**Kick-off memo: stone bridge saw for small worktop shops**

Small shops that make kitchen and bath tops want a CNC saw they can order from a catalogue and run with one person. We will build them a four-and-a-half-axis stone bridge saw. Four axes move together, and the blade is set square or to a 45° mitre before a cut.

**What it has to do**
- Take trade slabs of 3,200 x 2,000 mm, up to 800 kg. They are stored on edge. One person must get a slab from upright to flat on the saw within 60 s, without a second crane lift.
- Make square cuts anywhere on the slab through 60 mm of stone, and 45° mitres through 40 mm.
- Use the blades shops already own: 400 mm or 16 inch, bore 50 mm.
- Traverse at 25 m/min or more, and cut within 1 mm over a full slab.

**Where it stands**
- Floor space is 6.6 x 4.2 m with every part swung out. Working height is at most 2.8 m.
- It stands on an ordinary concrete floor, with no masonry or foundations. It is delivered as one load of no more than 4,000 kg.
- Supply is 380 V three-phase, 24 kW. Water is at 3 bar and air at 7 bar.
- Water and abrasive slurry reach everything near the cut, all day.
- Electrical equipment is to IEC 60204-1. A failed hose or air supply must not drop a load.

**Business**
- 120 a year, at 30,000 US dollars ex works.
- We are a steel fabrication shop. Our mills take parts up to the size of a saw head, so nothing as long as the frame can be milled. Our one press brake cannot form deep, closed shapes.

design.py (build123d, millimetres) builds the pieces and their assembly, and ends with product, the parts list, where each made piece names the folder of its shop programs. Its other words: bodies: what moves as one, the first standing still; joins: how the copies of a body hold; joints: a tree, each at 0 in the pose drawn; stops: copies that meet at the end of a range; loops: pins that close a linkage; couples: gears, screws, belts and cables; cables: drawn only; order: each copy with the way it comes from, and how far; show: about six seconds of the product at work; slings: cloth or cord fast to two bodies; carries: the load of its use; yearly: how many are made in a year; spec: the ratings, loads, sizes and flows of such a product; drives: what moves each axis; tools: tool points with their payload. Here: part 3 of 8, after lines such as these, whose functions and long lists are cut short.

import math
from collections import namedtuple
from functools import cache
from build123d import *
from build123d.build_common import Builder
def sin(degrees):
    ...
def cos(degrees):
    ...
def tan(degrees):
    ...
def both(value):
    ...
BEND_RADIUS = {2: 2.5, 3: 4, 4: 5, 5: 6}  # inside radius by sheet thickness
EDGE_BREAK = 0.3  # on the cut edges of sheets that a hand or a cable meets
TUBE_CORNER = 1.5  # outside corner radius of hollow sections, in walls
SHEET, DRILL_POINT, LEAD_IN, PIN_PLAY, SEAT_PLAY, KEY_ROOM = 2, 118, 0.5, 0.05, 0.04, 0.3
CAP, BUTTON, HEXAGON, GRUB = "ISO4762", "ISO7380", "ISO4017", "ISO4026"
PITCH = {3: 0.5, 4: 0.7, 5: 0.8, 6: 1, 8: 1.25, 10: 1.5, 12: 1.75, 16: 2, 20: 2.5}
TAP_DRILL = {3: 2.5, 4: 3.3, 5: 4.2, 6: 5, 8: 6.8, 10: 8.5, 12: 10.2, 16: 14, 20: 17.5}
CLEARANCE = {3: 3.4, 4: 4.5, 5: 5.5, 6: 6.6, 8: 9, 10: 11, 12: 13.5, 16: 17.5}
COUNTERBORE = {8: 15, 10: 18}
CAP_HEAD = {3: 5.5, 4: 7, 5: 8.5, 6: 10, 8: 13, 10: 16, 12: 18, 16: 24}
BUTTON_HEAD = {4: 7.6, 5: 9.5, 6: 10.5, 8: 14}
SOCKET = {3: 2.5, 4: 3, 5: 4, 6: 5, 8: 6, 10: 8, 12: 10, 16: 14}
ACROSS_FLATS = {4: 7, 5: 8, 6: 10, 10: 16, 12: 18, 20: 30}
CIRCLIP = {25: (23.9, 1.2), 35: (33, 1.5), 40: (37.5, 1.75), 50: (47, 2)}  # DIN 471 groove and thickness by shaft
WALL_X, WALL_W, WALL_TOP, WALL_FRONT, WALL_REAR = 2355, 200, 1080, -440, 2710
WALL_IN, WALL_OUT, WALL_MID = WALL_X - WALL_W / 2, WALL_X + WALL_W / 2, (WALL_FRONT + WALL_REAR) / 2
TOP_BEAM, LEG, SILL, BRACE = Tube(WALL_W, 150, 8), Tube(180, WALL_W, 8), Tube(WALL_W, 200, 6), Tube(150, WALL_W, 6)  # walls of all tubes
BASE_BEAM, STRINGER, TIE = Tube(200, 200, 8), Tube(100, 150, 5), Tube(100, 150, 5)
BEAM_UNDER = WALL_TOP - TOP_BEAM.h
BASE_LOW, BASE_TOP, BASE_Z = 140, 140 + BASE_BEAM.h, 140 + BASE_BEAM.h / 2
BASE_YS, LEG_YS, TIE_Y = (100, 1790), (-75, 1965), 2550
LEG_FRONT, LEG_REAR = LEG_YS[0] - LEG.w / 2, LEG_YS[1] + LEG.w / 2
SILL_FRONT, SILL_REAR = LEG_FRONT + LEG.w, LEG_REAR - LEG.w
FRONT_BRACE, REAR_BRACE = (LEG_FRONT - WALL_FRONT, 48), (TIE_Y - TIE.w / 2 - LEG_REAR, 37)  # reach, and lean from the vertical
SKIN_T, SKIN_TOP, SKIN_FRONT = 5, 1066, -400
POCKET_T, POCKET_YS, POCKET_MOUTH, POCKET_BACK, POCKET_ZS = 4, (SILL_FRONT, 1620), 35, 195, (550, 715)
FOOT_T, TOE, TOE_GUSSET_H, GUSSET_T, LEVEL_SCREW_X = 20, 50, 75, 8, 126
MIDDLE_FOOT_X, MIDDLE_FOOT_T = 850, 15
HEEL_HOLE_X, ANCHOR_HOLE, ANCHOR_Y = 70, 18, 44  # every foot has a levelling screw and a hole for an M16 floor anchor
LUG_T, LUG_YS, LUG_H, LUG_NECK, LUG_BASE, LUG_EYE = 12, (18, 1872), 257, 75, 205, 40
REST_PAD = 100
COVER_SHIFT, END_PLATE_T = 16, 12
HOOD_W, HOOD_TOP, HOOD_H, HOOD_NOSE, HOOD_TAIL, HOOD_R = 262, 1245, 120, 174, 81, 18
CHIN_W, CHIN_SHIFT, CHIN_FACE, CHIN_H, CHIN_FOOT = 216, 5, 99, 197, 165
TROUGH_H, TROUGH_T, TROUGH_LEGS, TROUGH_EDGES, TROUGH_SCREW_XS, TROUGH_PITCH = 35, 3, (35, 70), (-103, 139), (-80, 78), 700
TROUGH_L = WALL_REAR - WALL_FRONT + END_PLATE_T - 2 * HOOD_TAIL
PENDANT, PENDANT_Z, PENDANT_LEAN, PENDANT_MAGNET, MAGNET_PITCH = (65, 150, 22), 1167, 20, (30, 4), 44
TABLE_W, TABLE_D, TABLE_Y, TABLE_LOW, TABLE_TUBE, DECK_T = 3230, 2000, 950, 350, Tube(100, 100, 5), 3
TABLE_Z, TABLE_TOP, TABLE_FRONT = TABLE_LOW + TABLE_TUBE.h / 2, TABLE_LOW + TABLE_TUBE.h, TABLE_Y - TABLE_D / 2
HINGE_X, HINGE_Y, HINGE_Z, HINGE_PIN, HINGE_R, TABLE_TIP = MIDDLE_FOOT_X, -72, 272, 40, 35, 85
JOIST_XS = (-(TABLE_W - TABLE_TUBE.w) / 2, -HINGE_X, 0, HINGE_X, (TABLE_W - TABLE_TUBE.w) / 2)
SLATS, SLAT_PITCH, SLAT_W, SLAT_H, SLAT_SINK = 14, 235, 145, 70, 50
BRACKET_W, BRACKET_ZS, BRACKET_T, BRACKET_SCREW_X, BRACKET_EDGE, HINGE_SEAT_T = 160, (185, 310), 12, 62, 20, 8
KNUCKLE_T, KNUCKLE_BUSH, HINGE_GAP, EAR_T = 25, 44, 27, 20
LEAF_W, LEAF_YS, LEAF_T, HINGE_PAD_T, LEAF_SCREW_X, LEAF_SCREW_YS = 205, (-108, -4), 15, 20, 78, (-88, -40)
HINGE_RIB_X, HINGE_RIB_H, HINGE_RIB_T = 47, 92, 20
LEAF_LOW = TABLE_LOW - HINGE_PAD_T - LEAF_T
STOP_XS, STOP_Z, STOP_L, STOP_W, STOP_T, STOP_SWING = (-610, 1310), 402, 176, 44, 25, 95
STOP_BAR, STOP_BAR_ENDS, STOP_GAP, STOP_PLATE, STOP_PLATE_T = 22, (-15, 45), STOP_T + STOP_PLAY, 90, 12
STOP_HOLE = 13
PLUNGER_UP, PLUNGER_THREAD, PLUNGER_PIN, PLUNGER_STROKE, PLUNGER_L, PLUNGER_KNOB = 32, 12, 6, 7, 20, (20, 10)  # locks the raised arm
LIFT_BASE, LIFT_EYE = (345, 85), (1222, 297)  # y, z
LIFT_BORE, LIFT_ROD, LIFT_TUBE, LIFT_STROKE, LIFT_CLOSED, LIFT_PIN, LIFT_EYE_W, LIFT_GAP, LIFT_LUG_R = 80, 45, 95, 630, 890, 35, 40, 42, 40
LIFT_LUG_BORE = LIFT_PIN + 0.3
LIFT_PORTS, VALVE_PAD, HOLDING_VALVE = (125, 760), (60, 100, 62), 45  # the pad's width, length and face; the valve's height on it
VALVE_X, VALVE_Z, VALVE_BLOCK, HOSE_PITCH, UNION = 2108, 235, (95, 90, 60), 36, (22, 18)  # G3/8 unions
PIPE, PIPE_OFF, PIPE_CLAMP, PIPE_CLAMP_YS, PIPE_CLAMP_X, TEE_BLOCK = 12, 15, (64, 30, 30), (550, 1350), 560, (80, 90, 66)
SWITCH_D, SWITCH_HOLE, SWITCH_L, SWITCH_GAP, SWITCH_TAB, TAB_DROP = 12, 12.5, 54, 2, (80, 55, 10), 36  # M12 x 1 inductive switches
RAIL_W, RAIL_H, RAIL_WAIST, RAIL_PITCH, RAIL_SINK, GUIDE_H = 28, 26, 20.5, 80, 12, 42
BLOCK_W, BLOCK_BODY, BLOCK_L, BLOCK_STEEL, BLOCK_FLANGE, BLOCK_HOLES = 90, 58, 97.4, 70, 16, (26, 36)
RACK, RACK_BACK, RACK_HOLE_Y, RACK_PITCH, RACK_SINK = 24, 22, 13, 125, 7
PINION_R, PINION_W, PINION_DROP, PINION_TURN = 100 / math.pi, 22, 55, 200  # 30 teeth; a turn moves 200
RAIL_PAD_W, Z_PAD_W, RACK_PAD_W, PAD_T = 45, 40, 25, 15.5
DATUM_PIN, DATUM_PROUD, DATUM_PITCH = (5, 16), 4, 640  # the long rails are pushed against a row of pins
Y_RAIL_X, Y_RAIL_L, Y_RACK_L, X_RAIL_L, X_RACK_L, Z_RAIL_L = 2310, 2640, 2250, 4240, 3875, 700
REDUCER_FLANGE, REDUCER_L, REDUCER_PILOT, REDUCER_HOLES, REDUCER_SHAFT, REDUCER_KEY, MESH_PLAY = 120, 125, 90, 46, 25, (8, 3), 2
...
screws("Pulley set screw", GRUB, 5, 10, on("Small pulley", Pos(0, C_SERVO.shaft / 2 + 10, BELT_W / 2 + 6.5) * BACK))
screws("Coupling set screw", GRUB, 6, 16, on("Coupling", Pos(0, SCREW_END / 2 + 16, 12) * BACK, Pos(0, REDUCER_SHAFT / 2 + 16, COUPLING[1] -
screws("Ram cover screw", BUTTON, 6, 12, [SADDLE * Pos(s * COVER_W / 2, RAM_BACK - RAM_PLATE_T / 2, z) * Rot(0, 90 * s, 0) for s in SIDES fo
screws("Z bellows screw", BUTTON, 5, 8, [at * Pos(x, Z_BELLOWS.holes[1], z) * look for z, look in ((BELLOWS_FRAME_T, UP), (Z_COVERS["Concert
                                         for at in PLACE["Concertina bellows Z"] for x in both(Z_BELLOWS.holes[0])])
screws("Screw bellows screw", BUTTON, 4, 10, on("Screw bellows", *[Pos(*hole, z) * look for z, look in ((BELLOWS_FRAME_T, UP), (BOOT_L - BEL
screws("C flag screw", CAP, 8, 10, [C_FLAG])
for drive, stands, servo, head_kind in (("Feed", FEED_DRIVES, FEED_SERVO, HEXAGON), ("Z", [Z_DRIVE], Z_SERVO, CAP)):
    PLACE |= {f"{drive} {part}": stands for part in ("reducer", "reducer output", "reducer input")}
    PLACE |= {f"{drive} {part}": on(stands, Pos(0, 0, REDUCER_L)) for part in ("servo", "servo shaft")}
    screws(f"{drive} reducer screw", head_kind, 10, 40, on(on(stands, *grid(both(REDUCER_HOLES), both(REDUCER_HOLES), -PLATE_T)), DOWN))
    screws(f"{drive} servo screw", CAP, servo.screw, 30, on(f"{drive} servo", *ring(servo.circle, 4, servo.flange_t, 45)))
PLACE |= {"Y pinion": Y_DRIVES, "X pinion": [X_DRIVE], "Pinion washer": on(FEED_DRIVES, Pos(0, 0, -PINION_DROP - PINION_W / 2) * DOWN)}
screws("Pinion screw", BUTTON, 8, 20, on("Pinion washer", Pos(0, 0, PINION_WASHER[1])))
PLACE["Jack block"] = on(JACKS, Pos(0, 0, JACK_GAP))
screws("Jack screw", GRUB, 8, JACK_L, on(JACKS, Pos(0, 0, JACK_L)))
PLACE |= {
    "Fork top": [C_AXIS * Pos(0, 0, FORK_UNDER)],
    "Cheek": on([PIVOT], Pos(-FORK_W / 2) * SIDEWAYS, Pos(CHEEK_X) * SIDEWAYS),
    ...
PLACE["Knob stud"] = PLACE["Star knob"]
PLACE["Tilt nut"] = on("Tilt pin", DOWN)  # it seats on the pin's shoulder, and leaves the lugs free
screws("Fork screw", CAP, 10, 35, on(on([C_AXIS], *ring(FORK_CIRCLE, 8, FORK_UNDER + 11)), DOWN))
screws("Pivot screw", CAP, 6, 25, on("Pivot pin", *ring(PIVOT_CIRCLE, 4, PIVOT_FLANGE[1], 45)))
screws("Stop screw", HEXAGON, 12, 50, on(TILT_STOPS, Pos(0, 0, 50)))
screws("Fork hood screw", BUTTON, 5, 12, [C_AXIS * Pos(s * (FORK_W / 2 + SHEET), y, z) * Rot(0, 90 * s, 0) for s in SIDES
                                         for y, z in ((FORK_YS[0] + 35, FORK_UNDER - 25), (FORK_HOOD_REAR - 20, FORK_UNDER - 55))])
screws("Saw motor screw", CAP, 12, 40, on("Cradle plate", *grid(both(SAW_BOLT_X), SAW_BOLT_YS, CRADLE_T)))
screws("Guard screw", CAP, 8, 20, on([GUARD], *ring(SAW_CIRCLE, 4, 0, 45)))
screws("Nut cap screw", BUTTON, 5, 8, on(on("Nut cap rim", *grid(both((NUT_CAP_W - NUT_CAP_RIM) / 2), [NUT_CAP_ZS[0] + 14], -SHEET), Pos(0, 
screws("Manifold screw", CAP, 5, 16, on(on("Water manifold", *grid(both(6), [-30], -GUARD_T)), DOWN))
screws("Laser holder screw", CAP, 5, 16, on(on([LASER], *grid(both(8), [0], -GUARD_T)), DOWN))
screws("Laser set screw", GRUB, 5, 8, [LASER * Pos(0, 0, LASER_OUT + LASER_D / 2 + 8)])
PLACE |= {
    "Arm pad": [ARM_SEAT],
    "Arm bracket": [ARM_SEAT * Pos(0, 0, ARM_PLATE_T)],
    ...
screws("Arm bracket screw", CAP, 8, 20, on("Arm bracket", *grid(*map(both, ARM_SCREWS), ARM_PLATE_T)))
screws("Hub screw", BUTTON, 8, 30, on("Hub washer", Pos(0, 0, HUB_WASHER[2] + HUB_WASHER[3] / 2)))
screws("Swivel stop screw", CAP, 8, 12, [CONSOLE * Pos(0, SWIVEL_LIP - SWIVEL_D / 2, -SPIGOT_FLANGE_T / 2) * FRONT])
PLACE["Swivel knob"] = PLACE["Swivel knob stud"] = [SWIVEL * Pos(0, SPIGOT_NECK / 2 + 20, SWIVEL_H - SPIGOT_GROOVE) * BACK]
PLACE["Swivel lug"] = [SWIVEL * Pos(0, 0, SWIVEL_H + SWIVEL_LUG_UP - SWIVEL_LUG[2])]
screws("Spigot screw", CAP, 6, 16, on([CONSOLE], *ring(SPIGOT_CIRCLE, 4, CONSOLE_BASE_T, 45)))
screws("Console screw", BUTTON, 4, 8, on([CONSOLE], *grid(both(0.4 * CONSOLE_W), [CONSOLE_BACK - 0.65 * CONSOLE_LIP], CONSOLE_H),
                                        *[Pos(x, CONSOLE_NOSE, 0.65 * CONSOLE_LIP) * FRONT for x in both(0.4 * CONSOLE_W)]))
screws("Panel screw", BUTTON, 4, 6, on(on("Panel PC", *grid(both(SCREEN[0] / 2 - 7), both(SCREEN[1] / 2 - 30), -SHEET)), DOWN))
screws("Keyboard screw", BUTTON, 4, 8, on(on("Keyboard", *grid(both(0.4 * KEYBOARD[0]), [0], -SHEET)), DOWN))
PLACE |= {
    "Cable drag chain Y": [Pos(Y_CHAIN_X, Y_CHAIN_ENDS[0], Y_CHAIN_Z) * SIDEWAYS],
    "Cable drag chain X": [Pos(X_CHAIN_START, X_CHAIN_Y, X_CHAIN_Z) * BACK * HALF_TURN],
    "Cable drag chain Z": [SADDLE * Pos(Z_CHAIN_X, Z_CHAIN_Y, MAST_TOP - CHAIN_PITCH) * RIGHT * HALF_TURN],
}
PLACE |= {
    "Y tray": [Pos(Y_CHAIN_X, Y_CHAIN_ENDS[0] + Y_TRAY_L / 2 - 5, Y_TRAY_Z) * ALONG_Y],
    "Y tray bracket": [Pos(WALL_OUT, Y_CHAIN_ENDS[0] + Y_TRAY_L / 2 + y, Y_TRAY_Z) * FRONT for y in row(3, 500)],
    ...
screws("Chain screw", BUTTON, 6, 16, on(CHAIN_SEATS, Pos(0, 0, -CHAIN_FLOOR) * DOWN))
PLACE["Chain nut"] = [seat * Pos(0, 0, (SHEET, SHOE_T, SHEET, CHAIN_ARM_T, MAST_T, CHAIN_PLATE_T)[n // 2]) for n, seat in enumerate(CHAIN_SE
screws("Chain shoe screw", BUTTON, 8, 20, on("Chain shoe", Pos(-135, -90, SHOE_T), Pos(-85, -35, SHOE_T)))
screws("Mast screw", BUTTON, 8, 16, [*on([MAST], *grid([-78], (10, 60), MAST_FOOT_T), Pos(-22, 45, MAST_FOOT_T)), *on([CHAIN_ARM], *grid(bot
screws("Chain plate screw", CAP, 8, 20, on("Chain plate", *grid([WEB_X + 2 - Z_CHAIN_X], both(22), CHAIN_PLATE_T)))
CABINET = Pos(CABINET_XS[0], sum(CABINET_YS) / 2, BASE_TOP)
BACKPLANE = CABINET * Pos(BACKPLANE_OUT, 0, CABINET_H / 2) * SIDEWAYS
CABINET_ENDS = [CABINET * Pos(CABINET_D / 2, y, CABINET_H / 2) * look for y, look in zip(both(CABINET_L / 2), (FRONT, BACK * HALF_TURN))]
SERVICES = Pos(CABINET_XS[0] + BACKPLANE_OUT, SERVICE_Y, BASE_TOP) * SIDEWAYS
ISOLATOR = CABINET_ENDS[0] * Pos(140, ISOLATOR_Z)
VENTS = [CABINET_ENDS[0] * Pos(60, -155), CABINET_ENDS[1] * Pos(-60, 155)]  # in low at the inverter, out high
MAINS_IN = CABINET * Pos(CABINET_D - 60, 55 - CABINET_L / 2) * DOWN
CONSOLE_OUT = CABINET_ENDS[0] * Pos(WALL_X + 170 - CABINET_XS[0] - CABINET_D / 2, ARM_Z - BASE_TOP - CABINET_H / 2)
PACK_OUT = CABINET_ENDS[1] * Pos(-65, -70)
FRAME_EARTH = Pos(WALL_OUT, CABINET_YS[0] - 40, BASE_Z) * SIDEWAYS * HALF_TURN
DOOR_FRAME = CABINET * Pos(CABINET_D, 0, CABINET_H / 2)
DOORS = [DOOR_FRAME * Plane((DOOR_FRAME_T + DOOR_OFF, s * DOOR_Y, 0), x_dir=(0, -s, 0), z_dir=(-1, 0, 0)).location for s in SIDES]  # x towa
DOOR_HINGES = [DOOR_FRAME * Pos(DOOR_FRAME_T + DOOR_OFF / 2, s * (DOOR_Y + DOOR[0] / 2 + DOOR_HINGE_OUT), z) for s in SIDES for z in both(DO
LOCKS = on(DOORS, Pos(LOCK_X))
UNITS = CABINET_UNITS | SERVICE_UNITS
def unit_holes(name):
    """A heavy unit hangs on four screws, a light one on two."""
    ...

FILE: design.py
PLACE |= {
    "Cabinet": [CABINET * FRONT],
    "Cabinet front end": CABINET_ENDS[:1],
    "Cabinet rear end": CABINET_ENDS[1:],
    "Backplane": [BACKPLANE],
    "Door frame": [DOOR_FRAME * SIDEWAYS],
    "Cabinet door": DOORS,
    "Door seal": on(DOORS, Pos(0, 0, SHEET)),
    "Door hinge pin": DOOR_HINGES,
    "Door hinge socket": [at * Rot(0, 0, turn) for at, turn in zip(DOOR_HINGES, (90, 90, -90, -90))],
    "Door lock": LOCKS,
    "Door lock spindle": LOCKS,
    "Door lock nut": on(LOCKS, Pos(0, 0, SHEET)),
    "Door lock cam": on(LOCKS, Pos(0, 0, LOCK_L)),
    "Filter fan": VENTS[:1],
    "Outlet filter": VENTS[1:],
    "Isolator": [ISOLATOR],
    "Grommet": [CONSOLE_OUT],
    "Rear grommet": [PACK_OUT],
    "Loom grommet": [Pos(Y_CHAIN_X, Y_CHAIN_ENDS[0] - LOOM_TIGHT_R, BASE_TOP + CABINET_H)],
    "Mains gland": [MAINS_IN],
    "Gland nut": [MAINS_IN * Pos(0, 0, -CABINET_T) * DOWN],
    "Board standoff": on([BACKPLANE * Pos(*BOARD_AT)], *grid(*map(both, BOARD_HOLES))),
    "Output board": [BACKPLANE * Pos(*BOARD_AT, BOARD_STANDOFF)],
    "Service plate": [SERVICES],
    "Power pack": [Pos(*PACK_AT, BASE_TOP)],
    **{name: on([BACKPLANE if name in CABINET_UNITS else SERVICES], *[Pos(*spot) for spot in unit.spots]) for name, unit in UNITS.items()},
}
for name, units in (("Cabinet unit screw", CABINET_UNITS), ("Service unit screw", SERVICE_UNITS)):
    screws(name, BUTTON, 5, 8, [at for unit in units for at in on(unit, *unit_holes(unit))])
screws("Sill screw", BUTTON, 6, 12, [*on([CABINET], *grid((70, 160), row(4, 320), CABINET_T)), *on([SERVICES], *[Pos(x, BACKPLANE_T, 80) * BACK for x in both(140)]),
                                    *on("Power pack", *grid(both(60), both(PACK_TANK[1] / 2 + 14), PACK_FOOT_T))])
screws("Cam screw", BUTTON, 6, 8, on("Door lock cam", Pos(0, 0, LOCK_CAM[2])))
screws("Door hinge screw", BUTTON, 5, 8, on(DOOR_HINGES, *[Pos(DOOR_LEAF[1] - DOOR_OFF / 2, 0, z) * RIGHT for z in DOOR_LEAF_HOLES]))
EARTHED_WALLS = [(CABINET_ENDS[1] * Pos(-140, -190), CABINET_T), *[(door * Pos(DOOR_EARTH_X) * DOWN * Rot(0, 0, 90 - 90 * s), SHEET) for door, s in zip(DOORS, SIDES)]]
screws("Earth screw", BUTTON, 6, 10, [FRAME_EARTH * Pos(0, 0, 1)])
screws("Earth bolt", BUTTON, 6, 10, [at for at, _ in EARTHED_WALLS])
PLACE["Earth lug"] = [FRAME_EARTH, *[at * Pos(0, 0, -wall) * DOWN for at, wall in EARTHED_WALLS]]
PLACE["Earth nut"] = on(PLACE["Earth lug"][1:], Pos(0, 0, 1))
PLACE["Cable clip"] = PLACE["Cable clip liner"] = [CABINET * Pos(EARTH_CLIP_X, s * (DOOR_Y - DOOR_EARTH_X), CABINET_T) * Rot(0, 0, -90 * s) for s in SIDES]
screws("Clip screw", BUTTON, 5, 12, on("Cable clip", Pos(CLIP_SCREW_X, 0, -CABINET_T) * DOWN))
PLACE["Clip nut"] = on("Cable clip", Pos(CLIP_SCREW_X, 0, CLIP_LEGS))
screws("Board screw", CAP, 3, 6, on("Output board", *grid(*map(both, BOARD_HOLES), BOARD_T)))
screws("Vent screw", BUTTON, 4, 12, on(VENTS, *grid(both(FAN_HOLES), both(FAN_HOLES), 5)))
screws("Isolator screw", BUTTON, 4, 12, on([ISOLATOR], *grid(both(32), [0], 5)))
PLACE |= {f"{name} nut": on(f"{name} screw", Pos(0, 0, -5 - CABINET_T) * DOWN) for name in ("Vent", "Isolator")}


# ================================================================== sketches and features that many pieces share
def outline(*points, mode=Mode.ADD):
    """A polygon in the open sketch; a corner given as (u, v, radius) is rounded."""
    edges, ends = [], []
    for before, corner, after in zip(points[-1:] + points[:-1], points, points[1:] + points[:1]):
        tip = Vector(corner[:2])
        back, ahead = (Vector(before[:2]) - tip).normalized(), (Vector(after[:2]) - tip).normalized()
        radius, half = corner[2] if len(corner) > 2 else 0, back.get_angle(ahead) / 2
        start, end = (tip + way * (radius / tan(half)) for way in (back, ahead))
        if radius:
            edges.append(Edge.make_three_point_arc(start, tip + (back + ahead).normalized() * (radius / sin(half) - radius), end))
        ends.append((start, end))
    edges += [Edge.make_line(a[1], b[0]) for a, b in zip(ends, ends[1:] + ends[:1]) if (a[1] - b[0]).length > 1e-6]
    face = Face(Wire(edges))
    add(face if face.normal_at().Z > 0 else -face, mode=mode)


def panel(u0, u1, v0, v1, radius=0, mode=Mode.ADD):
    """A rectangle in the open sketch, by its edges."""
    outline((u0, v0, radius), (u1, v0, radius), (u1, v1, radius), (u0, v1, radius), mode=mode)


def beside(points, distance):
    """An open polyline moved to its left, and how it turns at each point."""
    ways = [(Vector(b[:2]) - Vector(a[:2])).normalized() for a, b in zip(points, points[1:])]
    corners = list(zip(points, ways[:1] + ways, ways + ways[-1:]))
    shifts = [Vector(-come.Y - go.Y, come.X + go.X) * (distance / (1 + come.dot(go))) for _, come, go in corners]
    return [(p[0] + s.X, p[1] + s.Y) for p, s in zip(points, shifts)], [math.degrees(math.atan2(come.cross(go).Z, come.dot(go))) for _, come, go in corners]


def folded(thickness, *points):
    """The section of a bent sheet. One face runs through the points, and the metal lies to their left; (u, v, radius) sets an inside radius."""
    near, far = [], []
    for point, other, turn in zip(points, *beside(points, thickness)):
        inside = point[2] if len(point) > 2 else BEND_RADIUS[thickness]
        radii = (0, 0) if abs(turn) < 1e-6 else (inside + thickness, inside) if turn > 0 else (inside, inside + thickness)
        near.append((*point[:2], radii[0]))
        far.append((*other, radii[1]))
    outline(*near, *far[::-1])


def flange(start, end, thickness, angle, length, taper=(0, 0)):
    """A flange bent up from the edge start-end of a sheet that lies on z = 0, left of that edge; taper widens its free edge at each end."""
    along, radius = (Vector(end) - Vector(start)), BEND_RADIUS[thickness]
    root = Plane(origin=Vector(start), x_dir=along, z_dir=(0, 0, 1))
    axis = Axis(root.from_local_coords((0, 0, thickness + radius)), -along)
    edge = root * Face(Wire.make_polygon([(0, 0, 0), (along.length, 0, 0), (along.length, 0, thickness), (0, 0, thickness)]))
    leg = root * Face(Wire.make_polygon([(0, 0), (-taper[0], -length), (along.length + taper[1], -length), (along.length, 0)]))
    add([Solid.revolve(edge, angle, axis), Solid.extrude(leg, (0, 0, thickness)).rotate(axis, angle)])


def hollow_bar(tube, length):
    """A cold-formed hollow section along x, about its middle."""
    with BuildSketch(Plane.YZ) as section:
        RectangleRounded(tube.w, tube.h, TUBE_CORNER * tube.wall)
        RectangleRounded(tube.w - 2 * tube.wall, tube.h - 2 * tube.wall, (TUBE_CORNER - 1) * tube.wall, mode=Mode.SUBTRACT)
    extrude(section.sketch, amount=length / 2, both=True)


def turned(*points, mode=Mode.ADD):
    """A body of revolution about z through (radius, z) points."""
    with BuildSketch(Plane.XZ) as section:
        outline(*points)
    revolve(section.sketch, Axis.Z, mode=mode)


def discs(diameter, *centres, mode=Mode.SUBTRACT):
    """Round holes in the open sketch."""
    with Locations(*centres):
        Circle(diameter / 2, mode=mode)


def block(x0, x1, y0, y1, z0, z1, mode=Mode.ADD):
    with Locations(((x0 + x1) / 2, (y0 + y1) / 2, (z0 + z1) / 2)):
        Box(abs(x1 - x0), abs(y1 - y0), abs(z1 - z0), mode=mode)


def boss(diameter, length, *places, mode=Mode.ADD):
    """Cylinders that rise from the places."""
    with Locations(*places):
        Cylinder(diameter / 2, length, align=(Align.CENTER, Align.CENTER, Align.MIN), mode=mode)


def hexagon(across_flats, height, z=0, mode=Mode.ADD):
    with BuildSketch(Plane.XY.offset(z)) as flats:
        RegularPolygon(across_flats / 2, 6, major_radius=False)
    extrude(flats.sketch, amount=height, mode=mode)


def bore(diameter, depth, *places):
    """Flat-bottomed holes that sink from the places."""
    with Locations(*places):
        Cylinder(diameter / 2, depth, align=(Align.CENTER, Align.CENTER, Align.MAX), mode=Mode.SUBTRACT)


def lead_in(piece, diameter):
    """Chamfers the mouths of the bore of that diameter, in the piece's top and bottom faces."""
    faces = piece.faces().filter_by(Plane.XY).sort_by(Axis.Z)
    mouths = [edge for face in (faces[0], faces[-1]) for edge in face.edges().filter_by(GeomType.CIRCLE) if edge.is_closed and math.isclose(2 * edge.radius, diameter)]
    chamfer(mouths, LEAD_IN)


def face_edges(sheet, side):
    """The edges of a piece's lowest (-1) or highest (1) faces."""
    return sheet.edges().group_by(Axis.Z)[0 if side < 0 else -1]


def break_edges(edges, size):
    """Size 0 leaves the blank as it is cut."""
    if size:
        chamfer(edges, size)


def blind_hole(diameter, depth, *places):
    """Drilled holes that end in the drill's point."""
    section = Face(Wire.make_polygon([(0, 0, 0), (diameter / 2, 0, 0), (diameter / 2, 0, -depth), (0, 0, -depth - diameter / 2 / tan(DRILL_POINT / 2))]))
    add([place * Solid.revolve(section, 360, Axis.Z) for place in places], mode=Mode.SUBTRACT)


def seats(piece, name):
    """Where the screws of a set that pass through a piece stand, seen from its own origin; every copy gets the holes of all."""
    room, found = Builder._get_context().part.bounding_box(optimal=False), {}
    for copy in PLACE[piece]:
        for seat in (copy.inverse() * place for place in PLACE[name]):
            head, tip = seat.position, (seat * Pos(0, 0, -SCREW[name].length)).position
            if all(min(a, b) < high - 0.1 and max(a, b) > low + 0.1 for a, b, low, high in zip(head, tip, room.min, room.max)):
                found[tuple(round(v, 1) + 0 for v in (*head, *tip))] = seat
    assert found, f"no {name} meets {piece}"
    return list(found.values())


def clearance(piece, *sets, counterbore=0):
    """Clearance holes for sets of screws, with counterbores of that depth."""
    for name in sets:
        places, screw = seats(piece, name), SCREW[name]
        bore(CLEARANCE[screw.d], screw.length, *places)
        if counterbore:
            boss(COUNTERBORE[screw.d], counterbore, *places, mode=Mode.SUBTRACT)

def tapped(piece, *sets, blind=False, past=12):
    """Tapped holes for sets of screws: through the wall that ends within past of their tips, or blind."""
    for name in sets:
        places, screw = seats(piece, name), SCREW[name]
        run_out = math.ceil(2 * PITCH[screw.d])
        if blind:
            blind_hole(TAP_DRILL[screw.d], screw.length + 2 * run_out, *places)
        bore(screw.d, screw.length + (run_out if blind else past), *places)


# ================================================================== standard parts
@cache
def make_screw(standard, d, length):
    with BuildPart() as screw:
        turned((0, 0), (d / 2, 0), (d / 2, 0.6 - length), (d / 2 - 0.6, -length), (0, -length))
        if standard == CAP:
            turned((0, 0), (CAP_HEAD[d] / 2, 0), (CAP_HEAD[d] / 2, 0.9 * d), (0.44 * CAP_HEAD[d], d), (0, d))
            hexagon(SOCKET[d], 0.55 * d, 0.45 * d, Mode.SUBTRACT)
        elif standard == BUTTON:
            turned((0, 0), (BUTTON_HEAD[d] / 2, 0), (BUTTON_HEAD[d] / 2, 0.1 * d), (0.42 * BUTTON_HEAD[d], 0.32 * d), (0.42 * d, 0.55 * d), (0, 0.55 * d))
            hexagon(0.62 * d, 0.35 * d, 0.2 * d, Mode.SUBTRACT)
        elif standard == HEXAGON:
            hexagon(ACROSS_FLATS[d], 0.625 * d)
        else:
            hexagon(d / 2, d / 2, -d / 2, Mode.SUBTRACT)
    return screw.part


@cache
def make_nut(d, height):
    with BuildPart() as nut:
        hexagon(ACROSS_FLATS[d], height)
        bore(d, height, Pos(0, 0, height))
    return nut.part


@cache
def make_lock_nut(d, flats_h, height):
    """A nut with a nylon ring in its crown."""
    r = ACROSS_FLATS[d] / 2 - 0.5
    with BuildPart() as nut:
        hexagon(ACROSS_FLATS[d], flats_h)
        turned((0, flats_h), (r, flats_h), (r, height, 1.1), (0, height))
        bore(d, height, Pos(0, 0, height))
    return nut.part


@cache
def make_sleeve(inside, outside, length):
    """A bearing ring or a plain bush, standing on z = 0."""
    with BuildPart() as sleeve:
        turned((inside / 2, 0), (outside / 2 - 0.3, 0), (outside / 2, 0.3), (outside / 2, length - 0.3), (outside / 2 - 0.3, length), (inside / 2, length))
    return sleeve.part


@cache
def make_flanged_bush(inside, outside, length, collar, collar_t):
    with BuildPart() as bush:
        tip = collar_t - length
        turned((inside / 2, tip), (outside / 2 - 0.6, tip), (outside / 2, tip + 0.6), (outside / 2, 0), (collar / 2, 0), (collar / 2, collar_t),
               (inside / 2 + 0.6, collar_t), (inside / 2, collar_t - 0.6))
    return bush.part


@cache
def make_circlip(shaft):
    groove, thickness = CIRCLIP[shaft]
    with BuildPart() as clip:
        with BuildSketch():
            discs(1.2 * groove, (0, 0.02 * groove), mode=Mode.ADD)
            discs(0.2 * groove, *grid(both(0.16 * groove), [-0.55 * groove]), mode=Mode.ADD)
            discs(groove, (0, 0))
            panel(-0.07 * groove, 0.07 * groove, -groove, 0, mode=Mode.SUBTRACT)
            discs(2, *grid(both(0.16 * groove), [-0.57 * groove]))
        extrude(amount=thickness)
    return clip.part


@cache
def make_dowel(d, length):
    with BuildPart() as dowel:
        turned((0, 0), (0.4 * d, 0), (d / 2, 0.1 * d), (d / 2, length - 0.1 * d), (0.4 * d, length), (0, length))
    return dowel.part


# ================================================================== frame
@cache
def make_top_beam():
    with BuildPart() as beam:
        hollow_bar(TOP_BEAM, WALL_REAR - WALL_FRONT)
        tapped("Top beam", "Trough screw")
    return beam.part


@cache
def make_leg():
    with BuildPart() as leg:
        hollow_bar(LEG, BEAM_UNDER - FOOT_T)
    return leg.part


@cache
def make_foot_plate():
    with BuildPart() as plate:
        with BuildSketch():
            panel(-WALL_W / 2, WALL_W / 2 + TOE, -LEG.w / 2, LEG.w / 2, 6)
            discs(ANCHOR_HOLE, (LEVEL_SCREW_X, ANCHOR_Y))
        extrude(amount=FOOT_T)
        tapped("Foot plate", "Levelling screw")
    return plate.part


@cache
def make_toe_gusset():
    with BuildPart() as gusset:
        with BuildSketch():
            outline((0, 0), (TOE, 0), (TOE, 0.35 * TOE_GUSSET_H, 30), (0, TOE_GUSSET_H))
        extrude(amount=GUSSET_T / 2, both=True)
    return gusset.part


def make_left_sill():
    with BuildPart() as sill:
        hollow_bar(SILL, SILL_REAR - SILL_FRONT)
    return sill.part


def make_right_sill():
    with BuildPart() as sill:
        hollow_bar(SILL, SILL_REAR - SILL_FRONT)
        tapped("Right sill", "Sill screw", "Earth screw")
    return sill.part


def mitred_brace(reach, lean):
    """The leg's end of the long face lies at x = 0."""
    length = reach / sin(lean)
    with BuildPart() as brace:
        hollow_bar(BRACE, 2 * length + 20)
        split(bisect_by=Plane((0, -BRACE.w / 2, 0), z_dir=(sin(lean), -cos(lean), 0)))
        split(bisect_by=Plane((length, -BRACE.w / 2, 0), z_dir=(-cos(lean), -sin(lean), 0)))
    return brace.part


@cache
def make_front_brace():
    return mitred_brace(*FRONT_BRACE)


@cache
def make_rear_brace():
    return mitred_brace(*REAR_BRACE)


def skin_outline():
    """The flared wall, from the top of the base."""
    top, under, corner, tie = SKIN_TOP - BASE_TOP, BEAM_UNDER - BASE_TOP, TUBE_CORNER * LEG.wall, TIE_Y - TIE.w / 2
    outline((LEG_FRONT + corner, 0), (LEG_REAR, 0), (tie, under), (tie, top), (SKIN_FRONT, top), (SKIN_FRONT, under - (SKIN_FRONT - WALL_FRONT) / tan(FRONT_BRACE[1])),
            (LEG_FRONT + corner, under - (FRONT_BRACE[0] + corner) / tan(FRONT_BRACE[1])))


def make_left_skin(edge=EDGE_BREAK):
    with BuildPart() as skin:
        with BuildSketch():
            skin_outline()
            panel(LUG_YS[0] + LUG_T, POCKET_YS[1], -20, BEAM_UNDER - BASE_TOP, 5, Mode.SUBTRACT)
        extrude(amount=SKIN_T)
        break_edges(face_edges(skin, 1), edge)
    return skin.part


def make_right_skin(edge=EDGE_BREAK):
    with BuildPart() as skin:
        with BuildSketch():
            skin_outline()
        extrude(amount=SKIN_T)
        break_edges(face_edges(skin, -1), edge)
    return skin.part


def pocket_corners():
    height = BEAM_UNDER - BASE_TOP
    return (0, 0), (POCKET_MOUTH, 0), *((POCKET_BACK, z - BASE_TOP) for z in POCKET_ZS), (POCKET_MOUTH, height), (0, height)


def make_wall_pocket():
    with BuildPart() as pocket:
        with BuildSketch():
            folded(POCKET_T, *pocket_corners())
        extrude(amount=POCKET_YS[1] - POCKET_YS[0])
    return pocket.part


def make_pocket_end():
    with BuildPart() as end:
        with BuildSketch():
            outline(*pocket_corners())
        extrude(amount=SKIN_T)
    return end.part


@cache
def make_wall_end_plate():
    """Closes the top beam and carries bellows and hood"""
    half, step, top = HOOD_W / 2 - 2 * SHEET, HOOD_TOP - HOOD_H - WALL_TOP + SHEET, HOOD_TOP - SHEET - WALL_TOP
    with BuildPart() as plate:
        with BuildSketch():
            outline((-WALL_W / 2, -TOP_BEAM.h, 4), (WALL_W / 2, -TOP_BEAM.h, 4), (WALL_W / 2, step, 3), (COVER_SHIFT + half, step, 3), (COVER_SHIFT + half, top, 4),
                    (COVER_SHIFT - half, top, 4), (COVER_SHIFT - half, step, 3), (-WALL_W / 2, step, 3))
        extrude(amount=END_PLATE_T / 2, both=True)
        tapped("Wall end plate", "Hood screw", blind=True)
        bore(5, END_PLATE_T, *grid([COVER_SHIFT + x for x in both(Y_BELLOWS.holes[0])], [Y_BELLOWS_TOP - Y_BELLOWS.holes[1] - WALL_TOP], END_PLATE_T / 2))
    return plate.part


def make_front_base_beam():
    with BuildPart() as beam:
        hollow_bar(BASE_BEAM, 2 * WALL_IN)
        tapped("Front base beam", "Hinge bracket screw", "Tee block screw", "Pipe clamp screw")
    return beam.part


def make_rear_base_beam():
    with BuildPart() as beam:
        hollow_bar(BASE_BEAM, 2 * WALL_IN)
        tapped("Rear base beam", "Valve block screw")
    return beam.part


@cache
def make_stringer():
    with BuildPart() as stringer:
        hollow_bar(STRINGER, BASE_YS[1] - BASE_YS[0] - BASE_BEAM.w)
        tapped("Stringer", "Pipe clamp screw")
    return stringer.part


def make_rear_tie():
    with BuildPart() as tie:
        hollow_bar(TIE, 2 * WALL_IN)
    return tie.part


@cache
def make_middle_foot():
    with BuildPart() as foot:
        hollow_bar(BASE_BEAM, BASE_LOW - MIDDLE_FOOT_T)
    return foot.part


@cache
def make_middle_foot_plate():
    """Its heel, behind the foot, takes the levelling screw and the anchor."""
    with BuildPart() as plate:
        with BuildSketch():
            panel(*both(BASE_BEAM.h / 2), -BASE_BEAM.w / 2, BASE_BEAM.w / 2 + TOE, TUBE_CORNER * BASE_BEAM.wall)
            discs(ANCHOR_HOLE, (-HEEL_HOLE_X, LEVEL_SCREW_X))
        extrude(amount=MIDDLE_FOOT_T)
        tapped("Middle foot plate", "Levelling screw")
    return plate.part


@cache
def make_lifting_lug():
    with BuildPart() as lug:
        with BuildSketch():
            outline((0, 0), (LUG_BASE, 0), (LUG_BASE, 12), (LUG_NECK, 0.3 * LUG_H, 190), (LUG_NECK, LUG_H, 20), (0, LUG_H))
            discs(LUG_EYE, (LUG_NECK / 2, LUG_H - 1.3 * LUG_EYE))
        extrude(amount=LUG_T / 2, both=True)
    return lug.part


@cache
def make_rest_pad():
    with BuildPart() as pad:
        with BuildSketch():
            RectangleRounded(REST_PAD, REST_PAD, 6)
        extrude(amount=TABLE_LOW - BASE_TOP)
    return pad.part


def trough_angle(name, leg):
    with BuildPart() as angle:
        with BuildSketch(Plane.YZ):
            outline((0, 0), (leg, 0), (leg, TROUGH_T), (TROUGH_T, TROUGH_T), (TROUGH_T, TROUGH_H), (0, TROUGH_H))
        extrude(amount=TROUGH_L / 2, both=True)
        clearance(name, "Trough screw")
    return angle.part


@cache
def make_inner_trough():
    return trough_angle("Inner trough", TROUGH_LEGS[0])


@cache
def make_outer_trough():
    return trough_angle("Outer trough", TROUGH_LEGS[1])


@cache
def make_hood():
    with BuildPart() as hood:
        with BuildSketch():
            folded(SHEET, (HOOD_TAIL, 0), (-HOOD_NOSE, 0, HOOD_R), (-HOOD_NOSE, -HOOD_H))
        extrude(amount=HOOD_W / 2 - SHEET, both=True)
        clearance("Hood", "Hood screw")
    return hood.part


@cache
def make_hood_side():
    with BuildPart() as side:
        with BuildSketch():
            outline((HOOD_TAIL, 0), (-HOOD_NOSE, 0, HOOD_R + SHEET), (-HOOD_NOSE, -HOOD_H), (HOOD_TAIL, -HOOD_H, 6))
        extrude(amount=SHEET)
    return side.part


@cache
def make_chin():
    with BuildPart() as chin:
        with BuildSketch():
            folded(SHEET, (0, 0), (0, -CHIN_FACE), (CHIN_FOOT, -CHIN_H))
        extrude(amount=CHIN_W / 2 - SHEET, both=True)
    return chin.part


@cache
def make_chin_side():
    rear, step = SKIN_FRONT - END_YS[0] + HOOD_NOSE, WALL_TOP + TROUGH_H - HOOD_TOP + HOOD_H
    with BuildPart() as side:
        with BuildSketch():
            outline((0, 0), (0, -CHIN_FACE, BEND_RADIUS[SHEET] + SHEET), (CHIN_FOOT, -CHIN_H), (rear, -CHIN_H, 3), (rear, step, 3), (CHIN_FOOT, step, 3), (CHIN_FOOT, 0, 3))
        extrude(amount=SHEET)
    return side.part


def make_pendant():
    width, height, depth = PENDANT
    with BuildPart() as pendant:
        with BuildSketch():
            outline((-0.42 * width, -height / 2, 14), (0.42 * width, -height / 2, 14), (width / 2, height / 2, 12), (-width / 2, height / 2, 12))
        extrude(amount=depth)
        fillet(pendant.faces().sort_by(Axis.Z)[-1].edges(), 4)
        block(-0.36 * width, 0.36 * width, 0.27 * height, 0.43 * height, depth - 1, depth, Mode.SUBTRACT)
        with Locations((0, -0.1 * height, depth)), GridLocations(14, 16, 3, 6):
            Box(11, 12, 3)
        boss(*PENDANT_MAGNET, *grid([0], both(MAGNET_PITCH / 2)), mode=Mode.SUBTRACT)
    return pendant.part


def make_pendant_magnet():
    with BuildPart() as magnet:
        boss(*PENDANT_MAGNET, UP)
    return magnet.part


# ================================================================== table
@cache
def make_table_rail():
    with BuildPart() as rail:
        hollow_bar(TABLE_TUBE, TABLE_W)
        tapped("Table rail", "Slat screw")
        tapped("Table rail", "Stop pivot")
    return rail.part


@cache
def make_joist():
    with BuildPart() as joist:
        hollow_bar(TABLE_TUBE, TABLE_D - 2 * TABLE_TUBE.w)
    return joist.part


@cache
def make_inner_noggin():
    with BuildPart() as noggin:
        hollow_bar(TABLE_TUBE, HINGE_X - TABLE_TUBE.w)
    return noggin.part


@cache
def make_outer_noggin():
    with BuildPart() as noggin:
        hollow_bar(TABLE_TUBE, JOIST_XS[-1] - HINGE_X - TABLE_TUBE.w)
    return noggin.part


def deck_sheet(name, width, edge):
    with BuildPart() as deck:
        with BuildSketch():
            panel(0.5, width, -TABLE_D / 2, TABLE_D / 2, 3)
        extrude(amount=DECK_T)
        break_edges(face_edges(deck, 1), edge)
        tapped(name, "Slat screw")
    return deck.part


@cache
def make_inner_deck(edge=EDGE_BREAK):
    return deck_sheet("Inner deck", HINGE_X, edge)


@cache
def make_outer_deck(edge=EDGE_BREAK):
    return deck_sheet("Outer deck", TABLE_W / 2 - HINGE_X, edge)


@cache
def make_slat():
    """The screw heads lie deep, out of the blade's reach."""
    with BuildPart() as slat:
        block(*both(TABLE_D / 2), *both(SLAT_W / 2), 0, SLAT_H)
        clearance("Slat", "Slat screw", counterbore=SLAT_SINK)
    return slat.part


@cache
def make_hinge_seat():
    """Doubles the beam's wall under the bracket's screws."""
    with BuildPart() as seat:
        with BuildSketch():
            RectangleRounded(BRACKET_W, BRACKET_ZS[1] - BRACKET_ZS[0], 8)
        extrude(amount=HINGE_SEAT_T)
        tapped("Hinge seat", "Hinge bracket screw")
    return seat.part


@cache
def make_hinge_rib():
    toe = LEAF_YS[0] - TABLE_FRONT + 3
    with BuildPart() as rib:
        with BuildSketch():
            outline((0, 0), (0, HINGE_RIB_H), (-12, HINGE_RIB_H, 4), (toe, 12, 4), (toe, 0))
        extrude(amount=HINGE_RIB_T / 2, both=True)
    return rib.part


@cache
def make_hinge_bracket():
    with BuildPart() as bracket:
        with BuildSketch():
            RectangleRounded(BRACKET_W, BRACKET_ZS[1] - BRACKET_ZS[0], 8)
        extrude(amount=BRACKET_T)
        clearance("Hinge bracket", "Hinge bracket screw")
    return bracket.part


def eye_lug(radius, hole, thickness, *root, countersunk=False):
    """A plate with a round end about its pin, drawn out to the points of its root."""
    with BuildPart() as lug:
        with BuildSketch():
            tangents = []
            for (u, v), sense in ((root[-1], 1), (root[0], -1)):
                angle = math.atan2(v, u) + sense * math.acos(radius / math.hypot(u, v))
                tangents.append((radius * math.cos(angle), radius * math.sin(angle)))
            outline(*root, tangents[0], (0, 0), tangents[1])
            Circle(radius)
            discs(hole, (0, 0))
        extrude(amount=thickness)
        if countersunk:  # only where the pin enters
            chamfer(lug.faces().sort_by(Axis.Z)[-1].inner_wires()[0].edges(), LEAD_IN)
        else:
            lead_in(lug, hole)
    return lug.part


@cache
def make_hinge_ear():
    root = -HINGE_SEAT_T - BRACKET_T - HINGE_Y
    return eye_lug(HINGE_R, HINGE_PIN, EAR_T, (root, BRACKET_ZS[0] + 10 - HINGE_Z), (root, HINGE_R - 4))


@cache
def make_hinge_pad():
    with BuildPart() as pad:
        with BuildSketch():
            panel(*both(LEAF_W / 2), *LEAF_YS, 6)
            discs(POST_DOWEL + 0.02, *LEAF_DOWELS)
        extrude(amount=HINGE_PAD_T)
        tapped("Hinge pad", "Leaf screw")
    return pad.part


@cache
def make_hinge_leaf():
    with BuildPart() as leaf:
        with BuildSketch():
            panel(*both(LEAF_W / 2), *LEAF_YS, 6)
            discs(POST_DOWEL - 0.02, *LEAF_DOWELS)
        extrude(amount=LEAF_T)
        clearance("Hinge leaf", "Leaf screw")
    return leaf.part


@cache
def make_knuckle():
    return eye_lug(HINGE_R, KNUCKLE_BUSH, KNUCKLE_T, (HINGE_R + 10, LEAF_LOW - HINGE_Z), (4 - HINGE_R, LEAF_LOW - HINGE_Z))


def headed_pin(d, grip):
    """A ground pin with a head under z = 0 and a circlip's groove beyond its grip."""
    (groove, clip), r, seat = CIRCLIP[d], (d - PIN_PLAY) / 2, grip + 0.5
    with BuildPart() as pin:
        turned((0, -8), (d / 2 + 4, -8), (d / 2 + 5, -7), (d / 2 + 5, 0), (r, 0), (r, seat), (groove / 2, seat), (groove / 2, seat + clip + 0.1),
               (r, seat + clip + 0.1), (r, seat + clip + 4), (r - 1, seat + clip + 6), (0, seat + clip + 6))
    return pin.part


@cache
def make_hinge_pin():
    return headed_pin(HINGE_PIN, HINGE_GAP + 2 * EAR_T)


@cache
def make_lift_pin():
    return headed_pin(LIFT_PIN, LIFT_GAP + 2 * EAR_T)


@cache
def make_base_lug():
    root = BASE_YS[0] + BASE_BEAM.w / 2 - LIFT_BASE[0]
    return eye_lug(LIFT_LUG_R, LIFT_LUG_BORE, EAR_T, (root, BASE_LOW - 8 - LIFT_BASE[1]), (root, MIDDLE_FOOT_T + 8 - LIFT_BASE[1]))


@cache
def make_table_lug():
    return eye_lug(LIFT_LUG_R, LIFT_LUG_BORE, EAR_T, (110, TABLE_LOW - LIFT_EYE[1]), (-50, TABLE_LOW - LIFT_EYE[1]))


def cylinder_eye(d, width, pin, neck):
    """An eye on a pin along x, with its neck along z."""
    boss(d, width, Pos(-width / 2) * RIGHT)
    block(*both(width / 2), *both(0.4 * d), 0, neck)
    bore(pin, width, Pos(width / 2) * RIGHT)


def valve_pad_taps():
    return [Pos(VALVE_PAD[2], 0, LIFT_PORTS[0] + v) * RIGHT for v in both(0.4 * VALVE_PAD[1])]


@cache
def make_lift_barrel():
    """Both ports open in the valve's pad, the rod side's by a welded steel pipe."""
    neck, front, (width, length, face) = 60, LIFT_CLOSED - 60, VALVE_PAD
    with BuildPart() as barrel:
        turned((0, neck), (LIFT_TUBE / 2 - 2, neck), (LIFT_TUBE / 2, neck + 2), (LIFT_TUBE / 2, front - 2), (LIFT_TUBE / 2 - 2, front), (LIFT_ROD / 2 + 0.05, front),
               (LIFT_ROD / 2 + 0.05, front - 60), (LIFT_BORE / 2, front - 60), (LIFT_BORE / 2, neck + 30), (0, neck + 30))
        cylinder_eye(2 * LIFT_PIN, LIFT_EYE_W, LIFT_PIN + 0.2, neck)
        block(LIFT_BORE / 2 + 1, face, *both(width / 2), *[LIFT_PORTS[0] + v for v in both(length / 2)])
        boss(29, 26, Pos(LIFT_BORE / 2 + 1, 0, LIFT_PORTS[1]) * RIGHT)
        boss(PIPE, LIFT_PORTS[1] - LIFT_PORTS[0] - length / 2, Pos(face - PIPE / 2 - 1, 0, LIFT_PORTS[0] + length / 2))
        bore(8, 12, *valve_pad_taps())
    return barrel.part


@cache
def make_lift_rod():
    tail = 90 - LIFT_CLOSED
    with BuildPart() as rod:
        turned((0, tail), (LIFT_BORE / 2 - 0.05, tail), (LIFT_BORE / 2 - 0.05, tail + 50), (LIFT_ROD / 2, tail + 50), (LIFT_ROD / 2, -56), (0, -56))
        cylinder_eye(2 * LIFT_PIN, LIFT_EYE_W, LIFT_PIN + 0.2, -56)
    return rod.part


@cache
def make_stop_bar():
    with BuildPart() as bar:
        block(*STOP_BAR_ENDS, *both(STOP_BAR / 2), *both(STOP_GAP / 2))
    return bar.part


@cache
def make_stop_plate():
    with BuildPart() as plate:
        with BuildSketch():
            RectangleRounded(STOP_PLATE, STOP_PLATE, 5)
            discs(PLUNGER_THREAD, (0, PLUNGER_UP))  # M12 x 1.5
        extrude(amount=STOP_PLATE_T)
        tapped("Stop plate", "Stop pivot")
    return plate.part


@cache
def make_slab_stop():
    with BuildPart() as arm:
        with BuildSketch():
            outline((-STOP_W / 2, -STOP_W / 2, STOP_W / 2), (STOP_L, -STOP_W / 2, 6), (STOP_L, STOP_W / 2, 6), (-STOP_W / 2, STOP_W / 2, STOP_W / 2))
            discs(STOP_HOLE, (0, 0))
            discs(PLUNGER_PIN + 0.5, (PLUNGER_UP * sin(STOP_SWING), PLUNGER_UP * cos(STOP_SWING)))
        extrude(amount=STOP_T / 2, both=True)
    return arm.part


@cache
def make_stop_plunger():
    r, stem = PLUNGER_THREAD / 2, PLUNGER_PIN / 2 + 0.05
    with BuildPart() as body:
        turned((0, -STOP_PLATE_T), (r - 0.8, -STOP_PLATE_T), (r, 0.8 - STOP_PLATE_T), (r, PLUNGER_L), (0, PLUNGER_L))
        hexagon(14, 5)
        bore(2 * stem, PLUNGER_L + STOP_PLATE_T, Pos(0, 0, PLUNGER_L))
        bore(9.2, PLUNGER_STROKE + 2, Pos(0, 0, PLUNGER_STROKE + 2))
    return body.part


@cache
def make_stop_plunger_pin():
    r, tip, (knob, knob_h) = PLUNGER_PIN / 2, 1 - STOP_PLATE_T - PLUNGER_STROKE, PLUNGER_KNOB
    with BuildPart() as pin:
        turned((0, tip), (r - 0.6, tip), (r, tip + 0.6), (r, 0), (4.5, 0), (4.5, 2), (r, 2), (r, PLUNGER_L), (knob / 3, PLUNGER_L), (knob / 2, PLUNGER_L + knob_h / 2),
               (knob / 2, PLUNGER_L + knob_h, 3), (0, PLUNGER_L + knob_h))
    return pin.part


def unions(*mouths):
    """Hose and pipe unions that end at the mouths."""
    boss(*UNION, *on(mouths, DOWN))


def holding_valve_ports():
    return grid(both(HOSE_PITCH / 2), [0], HOLDING_VALVE + UNION[1])


@cache
def make_holding_valve():
    """Flanged on the cylinder: whichever hose bursts, the oil stays shut in on both sides of the piston."""
    width, length, _ = VALVE_PAD
    with BuildPart() as valve:
        block(*both(length / 2), *both(width / 2), 0, HOLDING_VALVE)
        chamfer(valve.edges().filter_by(Axis.Z), 3)
        unions(*holding_valve_ports())
        clearance("Holding valve", "Holding valve screw")
    return valve.part


def valve_block_ports():
    """Two for the power pack's hoses at its side, and two for the pipes below."""
    width, height, depth = VALVE_BLOCK
    return [*[Pos(width / 2 + UNION[1], y, depth / 2) * RIGHT for y in both(HOSE_PITCH / 2)], *[Pos(x, -height / 2 - UNION[1], depth / 2) * FRONT for x in both(HOSE_PITCH / 2)]]

def make_valve_block():
    width, height, depth = VALVE_BLOCK
    with BuildPart() as valve:
        block(*both(width / 2), *both(height / 2), 0, depth)
        chamfer(valve.edges().filter_by(Axis.Z), 3)
        unions(*valve_block_ports())
        boss(26, 14, *grid([0], both(HOSE_PITCH / 2), depth))
        clearance("Valve block", "Valve block screw")
    return valve.part


def tee_ports(side, height):
    return [Pos(side * (TEE_BLOCK[0] / 2 + UNION[1]), y, height) * Rot(0, 90 * side, 0) for y in both(HOSE_PITCH / 2)[::-1]]


def make_tee_block():
    """Takes the two pipes, and gives each cylinder two hoses."""
    width, height, depth = TEE_BLOCK
    with BuildPart() as tee:
        block(*both(width / 2), *both(height / 2), 0, depth)
        unions(*tee_ports(1, PIPE_OFF), *[port for side in SIDES for port in tee_ports(side, depth - PIPE_OFF)])
        clearance("Tee block", "Tee block screw")
    return tee.part


@cache
def make_pipe_clamp():
    length, width, height = PIPE_CLAMP
    with BuildPart() as clamp:
        block(*both(length / 2), *both(width / 2), 0, height)
        bore(PIPE, width, *[Pos(x, width / 2, PIPE_OFF) * BACK for x in both(HOSE_PITCH / 2)])
        clearance("Pipe clamp", "Pipe clamp screw")
    return clamp.part


def make_switch_tab():
    width, length, thickness = SWITCH_TAB
    with BuildPart() as tab:
        with BuildSketch():
            outline((-width / 2, 0), (-width / 2, -length, 8), (width / 2, -length, 8), (width / 2, 0))
            discs(SWITCH_HOLE, (0, -0.6 * length))
        extrude(amount=thickness)
    return tab.part


@cache
def make_inductive_switch():
    """Its face lies on z = 0, its lead leaves at the top."""
    with BuildPart() as switch:
        turned((0, 0), (5.2, 0), (SWITCH_D / 2, 0.8), (SWITCH_D / 2, SWITCH_L - 6), (4, SWITCH_L - 5), (4, SWITCH_L), (0, SWITCH_L))
    return switch.part


# ================================================================== guides, racks and feed drives
def rail_section(play=0):
    half, waist = RAIL_W / 2 + play, RAIL_WAIST / 2 + play
    side = [(half, -play), (half, 0.45 * RAIL_H), (waist, 0.58 * RAIL_H), (waist, 0.68 * RAIL_H), (half, 0.8 * RAIL_H), (half, 0.95 * RAIL_H + play), (half - 1.3, RAIL_H + play)]
    outline(*side, *[(-u, v) for u, v in side[::-1]])


@cache
def make_rail(length):
    with BuildPart() as rail:
        with BuildSketch(Plane.YZ):
            rail_section()
        extrude(amount=length / 2, both=True)
        with Locations(*grid(rail_holes(length), [0], RAIL_H)):
            CounterBoreHole(4.5, 7, RAIL_SINK, RAIL_H)
    return rail.part


def block_end_taps():
    return [Pos(BLOCK_L / 2, y, Z_BELLOWS_BACK - Z_BELLOWS.holes[1]) * RIGHT for y in both(Z_BELLOWS.holes[0])]


@cache
def make_rail_block():
    with BuildPart() as carriage:
        block(*both(BLOCK_STEEL / 2), *both(BLOCK_BODY / 2), 6, GUIDE_H)
        block(*both(BLOCK_STEEL / 2), *both(BLOCK_W / 2), GUIDE_H - BLOCK_FLANGE, GUIDE_H)
        block(*both(BLOCK_L / 2), *both(BLOCK_BODY / 2 - 1), 6, GUIDE_H - 2)
        with BuildSketch(Plane.YZ):
            rail_section(0.15)
        extrude(amount=BLOCK_L, both=True, mode=Mode.SUBTRACT)
        bore(10, BLOCK_FLANGE, *grid(*map(both, BLOCK_HOLES), GUIDE_H))
        bore(5, 8, *block_end_taps())  # for a way cover
    return carriage.part


@cache
def make_rack(length):
    """Drawn to its pitch line, y = 0."""
    with BuildPart() as rack:
        block(*both(length / 2), 0.1, RACK_BACK, 0, RACK)
        with Locations(*grid(rack_holes(length), [RACK_HOLE_Y], RACK)):
            CounterBoreHole(3.3, 5.5, RACK_SINK, RACK)
    return rack.part


def ground_pad(name, screw_set, length, width, thickness=PAD_T, pinned=False):
    """Its ground face lies on z = 0."""
    with BuildPart() as pad:
        block(*both(length / 2), *both(width / 2), -thickness, 0)
        tapped(name, screw_set, past=thickness)
        if pinned:
            bore(DATUM_PIN[0] - 0.02, thickness, *datum_holes(length))
    return pad.part


@cache
def make_y_rail_pad():
    return ground_pad("Y rail pad", "Y rail screw", Y_RAIL_L, RAIL_PAD_W, pinned=True)


@cache
def make_y_rack_pad():
    return ground_pad("Y rack pad", "Y rack screw", Y_RACK_L, RACK_PAD_W)


@cache
def make_x_rail_pad():
    return ground_pad("X rail pad", "X rail screw", X_RAIL_L, RAIL_PAD_W, pinned=True)


def make_x_rack_pad():
    return ground_pad("X rack pad", "X rack screw", X_RACK_L, RACK_PAD_W)


def keyway(shaft, key, z0, z1):
    block(0, shaft / 2 + key[1] + KEY_ROOM, *both(key[0] / 2), z0, z1, Mode.SUBTRACT)


@cache
def make_pinion():
    """Drawn to its pitch circle; z = 0 is the reducer's flange."""
    low, high = -PINION_DROP - PINION_W / 2, -PINION_DROP + PINION_W / 2
    with BuildPart() as pinion:
        turned((REDUCER_SHAFT / 2, low), (PINION_R - 1, low), (PINION_R - 0.1, low + 1), (PINION_R - 0.1, high - 1), (PINION_R - 1, high), (22.5, high), (22.5, -8),
               (REDUCER_SHAFT / 2 + LEAD_IN, -8), (REDUCER_SHAFT / 2, -8 - LEAD_IN))
        keyway(REDUCER_SHAFT, REDUCER_KEY, low, 0)
    return pinion.part


@cache
def make_pinion_washer():
    with BuildPart() as washer:
        with BuildSketch():
            Circle(PINION_WASHER[0] / 2)
            discs(CLEARANCE[8], (0, 0))
        extrude(amount=PINION_WASHER[1])
    return washer.part


@cache
def make_jack_block():
    side, thickness = JACK_BLOCK
    with BuildPart() as jack:
        block(*both(side / 2), *both(side / 2), 0, thickness)
        tapped("Jack block", "Jack screw")
    return jack.part


def servo_holes(servo, z=0):
    return ring(servo.circle, 4, z, 45)


@cache
def make_reducer_housing():
    with BuildPart() as housing:
        with BuildSketch():
            RectangleRounded(REDUCER_FLANGE, REDUCER_FLANGE, 8)
        extrude(amount=20)
        with BuildSketch(Plane.XY.offset(REDUCER_L)):
            RectangleRounded(FEED_SERVO.flange, FEED_SERVO.flange, 10)
        extrude(amount=-30)
        turned((0, -4), (REDUCER_PILOT / 2 - 1, -4), (REDUCER_PILOT / 2, -3), (REDUCER_PILOT / 2, 0), (57.5, 0), (57.5, REDUCER_L), (0, REDUCER_L))
        turned((0, -4), (17.6, -4), (17.6, 29.8), (40.5, 29.8), (40.5, 74.3), (20.2, 74.3), (20.2, REDUCER_L - 5), (FEED_SERVO.pilot / 2, REDUCER_L - 5),
               (FEED_SERVO.pilot / 2, REDUCER_L), (0, REDUCER_L), mode=Mode.SUBTRACT)
        bore(10, 20, *grid(both(REDUCER_HOLES), both(REDUCER_HOLES), 20))
        bore(FEED_SERVO.screw, 20, *servo_holes(FEED_SERVO, REDUCER_L))
    return housing.part


@cache
def make_reducer_output():
    tip = 0.5 - PINION_DROP - PINION_W / 2
    with BuildPart() as shaft:
        turned((0, tip), (REDUCER_SHAFT / 2 - 1, tip), (REDUCER_SHAFT / 2, tip + 1), (REDUCER_SHAFT / 2, -8), (17.5, -8), (17.5, 30), (40, 30), (40, 68), (0, 68))
        block(0, REDUCER_SHAFT / 2 + REDUCER_KEY[1], *both(REDUCER_KEY[0] / 2), tip + 5, tip + 45)
        bore(8, 22, Pos(0, 0, tip) * DOWN)
    return shaft.part


@cache
def make_reducer_input():
    """The sun gear's hub, keyed to the motor's shaft."""
    with BuildPart() as hub:
        turned((0, 68.3), (30, 68.3), (30, 74), (20, 74), (20, REDUCER_L - 7), (FEED_SERVO.shaft / 2, REDUCER_L - 7), (FEED_SERVO.shaft / 2, 72), (0, 72))
        keyway(FEED_SERVO.shaft, SMALL_KEY, 72, REDUCER_L)
    return hub.part


def servo_plugs(servo):
    """The mouths of the power and the encoder plug."""
    return [Pos(servo.flange / 2 + 26, 0, z) * RIGHT for z in (servo.length - 62, servo.length - 16)]
